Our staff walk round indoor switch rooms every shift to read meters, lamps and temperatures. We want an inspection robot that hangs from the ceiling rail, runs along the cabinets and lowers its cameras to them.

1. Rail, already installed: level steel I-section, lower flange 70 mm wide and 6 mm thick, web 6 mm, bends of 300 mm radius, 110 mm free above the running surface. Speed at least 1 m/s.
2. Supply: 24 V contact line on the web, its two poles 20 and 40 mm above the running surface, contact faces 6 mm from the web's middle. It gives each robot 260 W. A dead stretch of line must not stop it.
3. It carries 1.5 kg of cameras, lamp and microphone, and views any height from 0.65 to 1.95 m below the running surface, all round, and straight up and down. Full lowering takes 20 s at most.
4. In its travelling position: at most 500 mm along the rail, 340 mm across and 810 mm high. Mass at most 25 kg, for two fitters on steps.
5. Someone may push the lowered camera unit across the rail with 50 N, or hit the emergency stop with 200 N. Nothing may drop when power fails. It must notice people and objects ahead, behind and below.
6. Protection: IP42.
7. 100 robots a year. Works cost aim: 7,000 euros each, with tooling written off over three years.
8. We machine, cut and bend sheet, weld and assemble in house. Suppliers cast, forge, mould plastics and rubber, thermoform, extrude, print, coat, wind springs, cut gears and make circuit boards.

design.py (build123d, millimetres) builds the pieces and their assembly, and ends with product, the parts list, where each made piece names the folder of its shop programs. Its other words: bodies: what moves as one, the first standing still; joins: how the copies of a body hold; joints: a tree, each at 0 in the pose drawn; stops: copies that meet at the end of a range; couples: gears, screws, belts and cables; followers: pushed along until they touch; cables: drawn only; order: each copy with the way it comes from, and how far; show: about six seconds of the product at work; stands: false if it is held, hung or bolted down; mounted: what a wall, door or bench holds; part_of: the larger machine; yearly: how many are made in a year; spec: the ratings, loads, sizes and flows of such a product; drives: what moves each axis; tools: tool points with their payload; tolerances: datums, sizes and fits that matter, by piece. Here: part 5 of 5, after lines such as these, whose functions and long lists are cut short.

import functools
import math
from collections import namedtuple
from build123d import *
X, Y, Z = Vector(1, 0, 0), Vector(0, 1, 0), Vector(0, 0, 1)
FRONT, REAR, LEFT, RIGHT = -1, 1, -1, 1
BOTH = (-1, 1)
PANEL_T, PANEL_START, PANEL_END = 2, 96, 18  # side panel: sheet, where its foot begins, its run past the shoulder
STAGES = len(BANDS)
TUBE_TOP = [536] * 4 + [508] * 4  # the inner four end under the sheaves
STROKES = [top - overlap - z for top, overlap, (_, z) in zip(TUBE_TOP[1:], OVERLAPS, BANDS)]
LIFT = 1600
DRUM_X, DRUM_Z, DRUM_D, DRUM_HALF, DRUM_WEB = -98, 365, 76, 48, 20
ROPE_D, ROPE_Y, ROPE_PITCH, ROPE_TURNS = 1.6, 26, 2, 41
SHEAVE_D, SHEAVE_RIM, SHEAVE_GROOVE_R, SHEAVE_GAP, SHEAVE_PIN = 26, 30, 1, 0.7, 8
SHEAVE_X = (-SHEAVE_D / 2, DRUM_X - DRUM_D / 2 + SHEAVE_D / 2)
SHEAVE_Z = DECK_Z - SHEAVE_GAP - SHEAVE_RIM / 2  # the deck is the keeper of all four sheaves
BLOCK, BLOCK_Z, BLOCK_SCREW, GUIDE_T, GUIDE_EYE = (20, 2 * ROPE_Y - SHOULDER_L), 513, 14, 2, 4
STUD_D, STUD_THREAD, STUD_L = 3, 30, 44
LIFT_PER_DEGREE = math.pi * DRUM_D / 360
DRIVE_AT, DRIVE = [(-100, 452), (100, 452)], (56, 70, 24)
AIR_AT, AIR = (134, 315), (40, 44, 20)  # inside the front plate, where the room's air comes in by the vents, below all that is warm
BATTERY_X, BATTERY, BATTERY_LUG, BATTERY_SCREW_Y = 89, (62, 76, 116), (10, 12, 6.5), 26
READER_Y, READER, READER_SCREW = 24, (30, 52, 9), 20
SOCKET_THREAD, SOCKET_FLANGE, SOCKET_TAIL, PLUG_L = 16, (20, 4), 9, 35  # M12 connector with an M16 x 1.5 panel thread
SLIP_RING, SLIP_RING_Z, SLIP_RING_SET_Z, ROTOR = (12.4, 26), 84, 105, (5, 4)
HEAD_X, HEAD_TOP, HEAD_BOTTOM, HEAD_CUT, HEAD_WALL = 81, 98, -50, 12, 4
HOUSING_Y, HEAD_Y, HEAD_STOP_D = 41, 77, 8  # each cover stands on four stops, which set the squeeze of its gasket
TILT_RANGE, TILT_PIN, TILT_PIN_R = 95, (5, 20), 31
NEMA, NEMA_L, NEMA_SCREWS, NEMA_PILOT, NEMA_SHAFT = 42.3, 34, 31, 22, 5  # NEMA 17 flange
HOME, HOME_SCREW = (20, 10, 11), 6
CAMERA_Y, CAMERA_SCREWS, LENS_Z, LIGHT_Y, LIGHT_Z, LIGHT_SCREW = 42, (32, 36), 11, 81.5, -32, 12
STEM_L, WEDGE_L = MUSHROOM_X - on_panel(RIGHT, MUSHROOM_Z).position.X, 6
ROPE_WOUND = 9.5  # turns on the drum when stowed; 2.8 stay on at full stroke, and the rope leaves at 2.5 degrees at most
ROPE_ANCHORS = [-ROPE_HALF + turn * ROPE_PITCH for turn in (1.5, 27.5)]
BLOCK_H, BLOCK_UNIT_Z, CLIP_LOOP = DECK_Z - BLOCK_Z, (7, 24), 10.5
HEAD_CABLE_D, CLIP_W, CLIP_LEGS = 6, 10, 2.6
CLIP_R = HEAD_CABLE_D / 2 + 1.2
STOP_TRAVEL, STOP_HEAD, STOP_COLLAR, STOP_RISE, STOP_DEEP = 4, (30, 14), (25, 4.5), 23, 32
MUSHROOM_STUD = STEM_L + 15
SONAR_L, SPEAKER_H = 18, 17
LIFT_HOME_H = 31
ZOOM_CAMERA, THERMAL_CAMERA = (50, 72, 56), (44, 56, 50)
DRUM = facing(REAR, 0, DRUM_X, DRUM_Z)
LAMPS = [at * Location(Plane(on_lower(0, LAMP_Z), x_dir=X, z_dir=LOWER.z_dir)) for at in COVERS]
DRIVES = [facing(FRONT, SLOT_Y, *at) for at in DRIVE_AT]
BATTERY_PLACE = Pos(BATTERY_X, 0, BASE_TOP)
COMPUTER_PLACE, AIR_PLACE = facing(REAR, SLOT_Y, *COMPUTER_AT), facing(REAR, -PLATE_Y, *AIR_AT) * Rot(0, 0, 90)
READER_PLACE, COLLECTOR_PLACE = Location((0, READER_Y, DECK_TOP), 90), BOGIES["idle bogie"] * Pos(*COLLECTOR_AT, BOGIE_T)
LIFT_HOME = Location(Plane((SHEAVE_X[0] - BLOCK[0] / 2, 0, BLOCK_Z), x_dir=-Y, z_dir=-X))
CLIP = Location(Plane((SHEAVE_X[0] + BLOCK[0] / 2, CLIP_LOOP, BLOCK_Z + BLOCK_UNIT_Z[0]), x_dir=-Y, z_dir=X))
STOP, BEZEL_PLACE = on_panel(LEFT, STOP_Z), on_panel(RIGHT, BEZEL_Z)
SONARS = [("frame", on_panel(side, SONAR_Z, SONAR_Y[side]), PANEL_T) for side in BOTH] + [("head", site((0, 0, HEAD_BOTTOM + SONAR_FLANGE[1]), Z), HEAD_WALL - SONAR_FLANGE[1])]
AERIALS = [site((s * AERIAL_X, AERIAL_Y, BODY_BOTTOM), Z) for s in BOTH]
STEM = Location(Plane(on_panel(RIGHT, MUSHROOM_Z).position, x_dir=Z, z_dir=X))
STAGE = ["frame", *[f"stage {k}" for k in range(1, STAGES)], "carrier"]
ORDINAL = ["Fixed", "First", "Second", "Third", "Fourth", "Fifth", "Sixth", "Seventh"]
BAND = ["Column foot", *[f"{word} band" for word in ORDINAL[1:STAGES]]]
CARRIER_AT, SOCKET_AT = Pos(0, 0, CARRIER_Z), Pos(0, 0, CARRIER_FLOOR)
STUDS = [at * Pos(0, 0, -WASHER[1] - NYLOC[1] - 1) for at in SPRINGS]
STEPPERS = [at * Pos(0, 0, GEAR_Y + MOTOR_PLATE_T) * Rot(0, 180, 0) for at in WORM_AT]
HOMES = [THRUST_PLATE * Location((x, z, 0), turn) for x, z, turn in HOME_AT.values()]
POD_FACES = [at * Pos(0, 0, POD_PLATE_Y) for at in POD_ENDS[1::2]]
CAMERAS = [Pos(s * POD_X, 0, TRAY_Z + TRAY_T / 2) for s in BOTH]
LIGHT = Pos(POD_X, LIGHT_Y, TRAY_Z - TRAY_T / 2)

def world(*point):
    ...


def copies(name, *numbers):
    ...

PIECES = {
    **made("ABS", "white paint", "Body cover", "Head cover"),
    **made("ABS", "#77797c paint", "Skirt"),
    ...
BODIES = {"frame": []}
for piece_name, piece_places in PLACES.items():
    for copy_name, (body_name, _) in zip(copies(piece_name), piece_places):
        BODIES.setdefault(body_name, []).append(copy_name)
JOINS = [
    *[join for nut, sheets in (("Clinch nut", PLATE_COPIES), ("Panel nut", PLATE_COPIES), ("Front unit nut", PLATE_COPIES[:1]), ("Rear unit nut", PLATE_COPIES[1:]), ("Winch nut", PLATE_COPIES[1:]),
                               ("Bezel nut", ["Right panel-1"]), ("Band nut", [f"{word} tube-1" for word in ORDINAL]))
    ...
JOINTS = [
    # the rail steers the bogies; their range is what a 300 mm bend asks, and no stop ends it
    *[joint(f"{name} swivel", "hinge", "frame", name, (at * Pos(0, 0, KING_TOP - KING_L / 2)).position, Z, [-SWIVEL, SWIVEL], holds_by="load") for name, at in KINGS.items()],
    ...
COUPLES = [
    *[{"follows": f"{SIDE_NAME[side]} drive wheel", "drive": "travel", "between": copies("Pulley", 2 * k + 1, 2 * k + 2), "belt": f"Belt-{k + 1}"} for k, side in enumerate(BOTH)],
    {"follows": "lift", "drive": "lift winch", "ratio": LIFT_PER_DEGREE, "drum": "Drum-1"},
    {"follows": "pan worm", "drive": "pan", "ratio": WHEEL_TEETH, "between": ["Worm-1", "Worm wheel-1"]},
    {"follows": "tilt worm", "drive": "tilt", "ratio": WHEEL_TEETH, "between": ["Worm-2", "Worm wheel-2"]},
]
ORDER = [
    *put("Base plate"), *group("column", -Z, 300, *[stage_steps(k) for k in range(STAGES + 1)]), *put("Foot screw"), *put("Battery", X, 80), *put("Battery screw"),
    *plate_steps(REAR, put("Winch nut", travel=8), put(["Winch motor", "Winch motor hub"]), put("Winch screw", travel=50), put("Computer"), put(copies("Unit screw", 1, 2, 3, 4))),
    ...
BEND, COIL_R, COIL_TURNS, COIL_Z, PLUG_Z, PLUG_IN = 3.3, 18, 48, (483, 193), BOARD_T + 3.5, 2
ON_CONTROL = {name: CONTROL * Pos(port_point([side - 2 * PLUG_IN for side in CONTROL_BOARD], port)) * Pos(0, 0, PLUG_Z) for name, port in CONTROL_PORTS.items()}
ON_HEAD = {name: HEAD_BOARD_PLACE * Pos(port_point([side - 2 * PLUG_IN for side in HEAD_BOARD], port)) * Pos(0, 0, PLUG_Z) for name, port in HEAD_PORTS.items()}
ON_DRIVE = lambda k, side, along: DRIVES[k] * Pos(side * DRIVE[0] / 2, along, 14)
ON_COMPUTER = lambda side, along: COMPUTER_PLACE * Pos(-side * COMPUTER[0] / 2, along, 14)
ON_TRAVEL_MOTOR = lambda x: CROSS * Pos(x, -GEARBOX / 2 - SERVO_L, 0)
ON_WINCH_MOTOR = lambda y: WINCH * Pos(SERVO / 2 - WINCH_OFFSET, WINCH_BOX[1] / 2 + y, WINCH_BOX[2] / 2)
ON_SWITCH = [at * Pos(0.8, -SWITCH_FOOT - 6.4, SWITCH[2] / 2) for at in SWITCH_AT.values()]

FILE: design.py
IN_CLIP, ON_PLUG = CLIP * Pos(CLIP_LOOP, 0, CLIP_R), SOCKET_AT * Pos(0, 0, SOCKET_FLANGE[1] + PLUG_L)

# diameter, the terminals at both ends, and the corners of the way between them
LEADS = {
    "line": (5, COLLECTOR_PLACE * Pos(0, 0, 22), BATTERY_PLACE * Pos(-13, 20, BATTERY[2]), [(-13, 88, 596), (-13, 88, 516), (76, 88, 427), (76, 20, 427)]),
    "battery": (5, BATTERY_PLACE * Pos(15, -BATTERY[1] / 2, 80), ON_CONTROL["battery"], [(104, -80, 354)]),
    "travel drive": (5, ON_DRIVE(1, LEFT, -12), ON_CONTROL["travel drive"], [(52, -79, 440)]),
    "lift drive": (5, ON_DRIVE(0, RIGHT, -12), ON_CONTROL["lift drive"], [(-26, -79, 440)]),
    "column top": (HEAD_CABLE_D, ON_CONTROL["head"], IN_CLIP, [(6, -80, 555), (1, 0, 555)]),
    "computer": (5, ON_COMPUTER(RIGHT, 26), ON_CONTROL["computer"], [(114, 78, 390), (144, 78, 360), (144, -80, 360), (126, -80, 378)]),
    "travel motor": (5, ON_TRAVEL_MOTOR(-8), ON_DRIVE(1, RIGHT, -12), [(152, 0, 378), (176, -24, 378), (176, -24, 458), (156, -44, 458), (156, -60, 458), (156, -78, 440)]),
    "travel encoder": (3.5, ON_TRAVEL_MOTOR(8), ON_DRIVE(1, RIGHT, 8), [(136, 0, 382), (164, -28, 382), (164, -28, 422), (164, -66, 460), (152, -78, 460)]),
    "winch motor": (5, ON_WINCH_MOTOR(50), ON_DRIVE(0, LEFT, -12), [(-158, 84, 440), (-158, 66, 458), (-158, -60, 458), (-158, -78, 440)]),
    "winch encoder": (3.5, ON_WINCH_MOTOR(84), ON_DRIVE(0, LEFT, 22), [(-146, 84, 476), (-164, 84, 458), (-164, -78, 458), (-148, -78, 474)]),
    "stop": (3.5, STOP * Pos(10, 0, -24), ON_CONTROL["stop"], [(-154, -54, 368), (-128, -80, 368)]),
    "left sonar": (3, SONARS[0][1] * Pos(0, 0, -SONAR_L), ON_CONTROL["left sonar"], [(-150, 0, 465), (-150, -44, 420), (-140, -56, 404), (-140, -56, 372), (-140, -80, 348)]),
    "right sonar": (3, SONARS[1][1] * Pos(0, 0, -SONAR_L), ON_CONTROL["right sonar"], [(163, 47, 465), (163, 47, 384), (134, 18, 340), (134, -26, 340), (110, -48, 354), (110, -80, 354), (86, -80, 330)]),
    "lift home": (3, LIFT_HOME * Pos(0, TUBE_TOP[-1] + 2 + LIFT_HOME_H - BLOCK_Z, 5), ON_CONTROL["lift home"], [(-28, 0, 554), (-28, -92, 554), (-28, -92, 512), (-62, -92, 478), (-62, -92, 398), (-62, -80, 386)]),
    "front slack": (2, ON_SWITCH[0], DRIVES[0] * Pos(4, DRIVE[1] / 2, 14), [(-96, -78, 541)]),
    "rear slack": (2, ON_SWITCH[1], DRIVES[0] * Pos(-6, DRIVE[1] / 2, 14), [(-98, 58, 541), (-106, 58, 518), (-106, -78, 518)]),
    "reader": (3.5, READER_PLACE * Pos(0, READER[1] / 2, READER[2] / 2), ON_CONTROL["reader"], [(-42, 24, 554), (-42, -94, 554), (-42, -94, 520), (-70, -94, 492), (-70, -94, 342), (-70, -80, 328)]),
    "air": (3.5, AIR_PLACE * Pos(AIR[0] / 2, 16, 12), ON_CONTROL["air"], [(150, -50, 360), (150, -80, 360), (84, -80, 294), (46, -80, 294)]),
    "front lamp": (2.5, LAMPS[0] * Pos(0, 0, -14), ON_CONTROL["front lamp"], [(0, -68, 482), (0, -68, 308), (-12, -68, 296), (-24, -80, 296)]),
    "rear lamp": (2.5, LAMPS[1] * Pos(0, 0, -14), ON_CONTROL["rear lamp"], [(0, 96, 480), (110, 96, 370), (142, 96, 370), (142, -68, 370), (68, -68, 296), (4, -68, 296), (-8, -80, 296)]),
    "loudspeaker": (2.5, BEZEL_PLACE * Pos(14.5, 0, -PANEL_T - 13), ON_COMPUTER(RIGHT, 10), [(177, 26, 480), (177, 26, 446), (158, 46, 446), (158, 72, 446), (158, 90, 422), (122, 90, 386), (122, 78, 374)]),
    "mushroom": (2.8, STEM * Pos(0, 0, STEM_L - MUSHROOM_STUD), ON_COMPUTER(RIGHT, -6), [(142, 0, 366), (142, 64, 366), (128, 78, 366), (120, 78, 358)]),
    "right aerial": (1.8, AERIALS[1] * Pos(0, 0, -PANEL_T - 9), ON_COMPUTER(RIGHT, -24), [(124, -44, 286), (124, -22, 308), (124, 58, 308), (136, 58, 320), (136, 78, 340)]),
    "left aerial": (1.8, AERIALS[0] * Pos(0, 0, -PANEL_T - 9), ON_COMPUTER(LEFT, -24), [(-124, -44, 308), (-144, -24, 308), (-144, 26, 358), (-144, 78, 358), (-122, 78, 336), (-28, 78, 336), (-24, 78, 340)]),
    "slip ring": (5, SOCKET_AT * Pos(0, 0, -SOCKET_TAIL), Pos(0, 0, SLIP_RING_Z + SLIP_RING[1]), []),
    "head": (5, Pos(0, 0, SLIP_RING_Z - ROTOR[1]), ON_HEAD["column"], [(0, 0, 28), (0, -14, 14), (0, -14, -12), (0, -50, -12)]),
    "zoom camera": (3.5, CAMERAS[1] * Pos(10, CAMERA_Y - ZOOM_CAMERA[1] / 2, 44), ON_HEAD["zoom camera"], [(144, -12, 26), (116, -12, -2), (106, -2, -2), (38, -2, -2), (24, -2, 12), (24, 22, 12), (24, 22, -14), (24, -50, -14)]),
    "thermal camera": (3.5, CAMERAS[0] * Pos(-10, CAMERA_Y - THERMAL_CAMERA[1] / 2, 44), ON_HEAD["thermal camera"], [(-144, -2, 26), (-114, -2, -4), (-4, -2, -4), (-4, -2, 20), (-24, 18, 20), (-24, 18, -16), (-24, -50, -16)]),
    "light": (2.5, LIGHT * Pos(0, -6, -13), ON_HEAD["light"], [(134, -10, -34), (112, -10, -12), (112, 2, 0), (22, 2, 0), (22, 2, 20), (34, 14, 20), (68, 14, -14), (68, -50, -14), (68, -50, 28)]),
    "microphone": (2, POD_FACES[0] * Pos(0, LIGHT_Z, -4.5), CAMERAS[1] * Pos(-10, CAMERA_Y - ZOOM_CAMERA[1] / 2, 44), [(-134, -8, -32), (-116, -8, -14), (-116, 2, -4), (112, 2, -4), (124, -12, 8), (124, -12, 28)]),
    "pan motor": (3, STEPPERS[0] * Pos(0, -NEMA / 2, 6 - NEMA_L), ON_HEAD["pan motor"], [(34, 60, 22), (72, 22, 22), (72, -18, 62), (72, -50, 62)]),
    "tilt motor": (3, STEPPERS[1] * Pos(NEMA / 2, 0, 6 - NEMA_L), ON_HEAD["tilt motor"], [(-40, 60, 72), (-70, 30, 72), (-70, -38, 72), (-70, -50, 60)]),
    "pan home": (2, HOMES[0] * Pos(0, -HOME[1] / 2, -6), ON_HEAD["pan home"], [(0, -22, 30), (14, -36, 30), (68, -36, 30), (68, -50, 44)]),
    "tilt home": (2, HOMES[1] * Pos(-HOME[0] / 2, 0, -6), ON_HEAD["tilt home"], [(-30, -22, -20), (-42, -34, -20), (-42, -50, -4)]),
    "sonar": (2.5, SONARS[2][1] * Pos(0, 0, -SONAR_L), ON_HEAD["sonar"], [(0, 0, -18), (42, -42, -18), (42, -50, -10)]),
}
# cables that cross a joint, or lie on another body than frame or head: the bodies at both ends, and how many corners go with the first; the loop after these is the slack
CROSSING = {"travel motor": ("drive bogie", "frame", 1), "travel encoder": ("drive bogie", "frame", 1), "line": ("idle bogie", "frame", 1), "slip ring": ("carrier", "carrier", 0),
            "zoom camera": ("pods", "head", 4), "thermal camera": ("pods", "head", 3), "light": ("pods", "head", 4), "microphone": ("pods", "pods", 0)}


def through(body, at, way):
    return [body, world(at), list(Vector(way).normalized())]


def lead(name):
    """The points of a cable from terminal to terminal, bent round each corner of its way."""
    d, start, end, way = LEADS[name]
    home = "head" if end.position.Z < HEAD_TOP else "frame"
    first, last, on_first = CROSSING.get(name, (home, home, 0))
    points = [start.position, *map(Vector, way), end.position]
    runs = [(b - a).normalized() for a, b in zip(points, points[1:])]
    found = [through(first, points[0], runs[0])]
    for k, (corner, before, after) in enumerate(zip(points[1:], runs, runs[1:])):
        reach, body = BEND * d * math.tan(math.radians(before.get_angle(after)) / 2), first if k < on_first else last
        found += [through(body, corner - before * reach, before), through(body, corner + after * reach, after)]
    return [*found, through(last, points[-1], runs[-1])]


def coil():
    """5.4 m of the head's cable lie in a wide coil between the last tube's webs; the full stroke draws it to a third of that, where such cords bear two fifths."""
    (top, bottom), quarters = COIL_Z, 4 * COIL_TURNS
    turn = [Pos(0, 0, top - (top - bottom) * q / quarters) * Rot(0, 0, 90 * q - 45) * Pos(COIL_R, 0, 0) for q in range(quarters + 1)]
    fall = Z * (top - bottom) / (COIL_TURNS * 2 * math.pi * COIL_R)
    return [through("frame", (2, -6, top + 14), (0, -1, -1)), *[through(STAGE[q * len(STAGE) // len(turn)], at.position, Plane(at).y_dir - fall) for q, at in enumerate(turn)],
            through("carrier", (7, 3, bottom - 10), (-1, 0, -1)), through("carrier", ON_PLUG.position, -Z)]


def rope(k):
    """From its anchor round the drum, over two sheaves and down the column."""
    y, r, quarters, top = BOTH[k] * ROPE_Y, DRUM_D / 2, int(4 * ROPE_WOUND), SHEAVE_Z + SHEAVE_D / 2
    turn = [DRUM * Pos(0, 0, ROPE_ANCHORS[k] + q * ROPE_PITCH / 4) * Rot(0, 0, 180 + 90 * q) * Pos(r, 0, 0) for q in range(quarters + 1)]
    return [*[through("frame", at.position, Plane(at).y_dir) for at in turn], through("frame", (DRUM_X - r, y, SHEAVE_Z), Z), through("frame", (SHEAVE_X[1], y, top), X),
            through("frame", (SHEAVE_X[0], y, top), X), through("frame", (0, y, SHEAVE_Z), -Z),
            through("frame", (0, y, BLOCK_Z - GUIDE_T / 2), -Z), through("carrier", (STUDS[k] * Pos(0, 0, STUD_THREAD + 2)).position, -Z)]


# Supply rails
#   24 V line, laid out for 11 A: contact line, collector, "line" (1.5 mm2), the buffer battery's fused inlet, where the charger backs off at 10.8 A; nothing feeds back into the line.
#   24 V main, 11 A: from the battery's outlet and main switch by "battery" (1.5 mm2) to fuse F1 (15 A) on the control board.
#   24 V drives, 9 A: from F1 through the stop relays K1 and K2 in series, by "travel drive" and "lift drive" (1.5 mm2, with CAN) to the two servo drives.
#   24 V head motors, 1 A: from the drives' rail through F3 (1.5 A), by two cores of their own in the coiled cable and the slip ring, to the stepper drivers.
#   24 V logic, 1.5 A: from F1 through F2 (3 A); feeds the computer ("computer"), lamps and sensors, and the head (the coiled cable, with CAN and an Ethernet pair for each camera).
#   5 V 1 A and 3.3 V 0.3 A: a converter and a regulator on each board. 12 V 2 A: a converter on the head board, for the cameras and the light.
#   Ground: one plated hole of each board ties it to the frame.
# Motors, brakes and encoders
#   Travel: servo drive 2 (6 A, 15 A peak); windings and brake by "travel motor", encoder by "travel encoder".
#   Lift: servo drive 1; windings and brake by "winch motor", encoder by "winch encoder". "front slack" and "rear slack" lie in series on its
#     lowering limit input: a slack or broken rope, a head that lands and the end of the stroke all stop the winch from paying out.
#   Pan and tilt: drivers A1 and A2 on the head board (set to 1.2 A a phase), by "pan motor" and "tilt motor"; the worms hold, so there are no brakes.
# Stop: each of the button's two closed contacts feeds one relay's coil ("stop"). Either relay takes the power from all four drives, and the brakes close;
#   computer and radio stay on. The controller reads both contacts and both relays, and closes these again only on command, once a resistor has charged the drives.
# Inputs of the control board: "left sonar", "right sonar", "lift home"; on RS485 "reader" and "air". Outputs: "front lamp", "rear lamp".
# On the head board: "pan home", "tilt home", "sonar", "light", "zoom camera", "thermal camera". "microphone" goes to the zoom camera.
#   Each 24 V sensor's NPN output pulls its input low through a diode, which keeps the 24 V from the controller.
# On the computer: CAN and both cameras' pairs ("computer"), "loudspeaker", "mushroom" (4G), "left aerial" and "right aerial" (Wi-Fi). There is no fan.
# Each lead is drawn as one round cable, without its plugs and the ties on both sides of each grommet
CABLES = [
    *[{"d": ROPE_D, "finish": "stainless steel", "through": rope(k)} for k in (0, 1)],
    {"d": HEAD_CABLE_D, "finish": "black rubber", "through": lead("column top") + coil()},
    *[{"d": d, "finish": "black rubber", "through": lead(name)} for name, (d, *_) in LEADS.items() if name != "column top"],
]

ROLLING = ("travel", "front idle wheel", "rear idle wheel")

product = {
    "name": "Rail-hung substation inspection robot",
    "yearly": 100,
    "part_of": "ceiling rail inspection system",
    "stands": False,
    "mounted": copies("Tyre"),  # the tyres are not fixed: they roll on the rail, and the guide and counter rollers hold the robot on it
    "pieces": PIECES,
    "bodies": BODIES,
    "joins": JOINS,
    "tolerances": {"together": [["Idle bogie base", "Cheek"], ["Drive bogie base", "Cheek"]]},  # the dowels' holes go through each base into its screwed-on cheeks, which then stay with it
    "joints": JOINTS,
    "stops": [{"joint": STAGE[k], "at": STROKES[k - 1], "between": [f"{ORDINAL[k]} pad-1", f"{BAND[k - 1]}-1"]} for k in range(1, STAGES)]
             + [{"joint": "tilt", "at": side * TILT_RANGE, "between": ["Tilt stop pin-1", plate]} for side, plate in zip(BOTH, ("Thrust plate-1", "Motor plate-1"))],
    "couples": COUPLES,
    # each stage rests by its weight on the band of the next, and only the sixth on the carrier; it stays behind at its stop
    "followers": [{"joint": STAGE[k], "between": [f"{BAND[-1]}-1", "Carrier-1"], "toward": 1} for k in range(1, STAGES)],
    "drives": [
        {"joint": "travel", "by": ["Travel motor-1", "Travel motor hub-1"], "rated": 2.3, "peak": 4.6, "speed": 1800, "brake": True},  # what the two belts carry
        {"joint": "lift winch", "by": ["Winch motor-1", "Winch motor hub-1"], "rated": 8, "peak": 16, "speed": 150, "brake": True},
        {"joint": "pan", "by": ["Stepper motor-1", "Stepper shaft-1"], "rated": 2.3, "peak": 4.5, "speed": 60},
        {"joint": "tilt", "by": ["Stepper motor-2", "Stepper shaft-2"], "rated": 2.3, "peak": 4.5, "speed": 40},
    ],
    "tools": [{"on": "Tilt shaft-1", "at": world(0, CAMERA_Y, LENS_Z), "payload_kg": 1.5}],
    "cables": CABLES,
    "order": ORDER,
    "show": [
        {"move": {**dict.fromkeys(ROLLING, 720), "drive bogie swivel": -12, "idle bogie swivel": 12}, "seconds": 0.8},
        {"move": {"lift winch": 0.52 * LIFT / LIFT_PER_DEGREE, "pan": 160}, "seconds": 1.6},
        {"light": True, "move": {"tilt": -45}, "seconds": 0.6},
        {"move": {"pan": 60, "tilt": 50}, "seconds": 1},
        {"move": {"lift winch": 0, "pan": 0, "tilt": 0}, "seconds": 2.6, "steady": True},
        {"move": {**dict.fromkeys(ROLLING, 1440), "drive bogie swivel": 0, "idle bogie swivel": 0}, "seconds": 0.8},
    ],
    "spec": {
        "size": [426, None, 732],
        "grams": 22000,
        "volts": 24,
        "watts": 260,
        "ip": 42,  # holds for head and pods; the body is open to the rail, and only covers and plates shield its control board and the units not yet bought to IP42
        "loads": [{"on": "Stop button head-1", "newtons": 200, "way": list(-Plane(STOP).z_dir), "at": world((STOP * Pos(0, 0, STOP_RISE)).position)},
                  {"on": "Head housing-1", "newtons": 50, "way": list(Y), "at": world(0, -HOUSING_Y, HEAD_BOTTOM)}],
    },
}
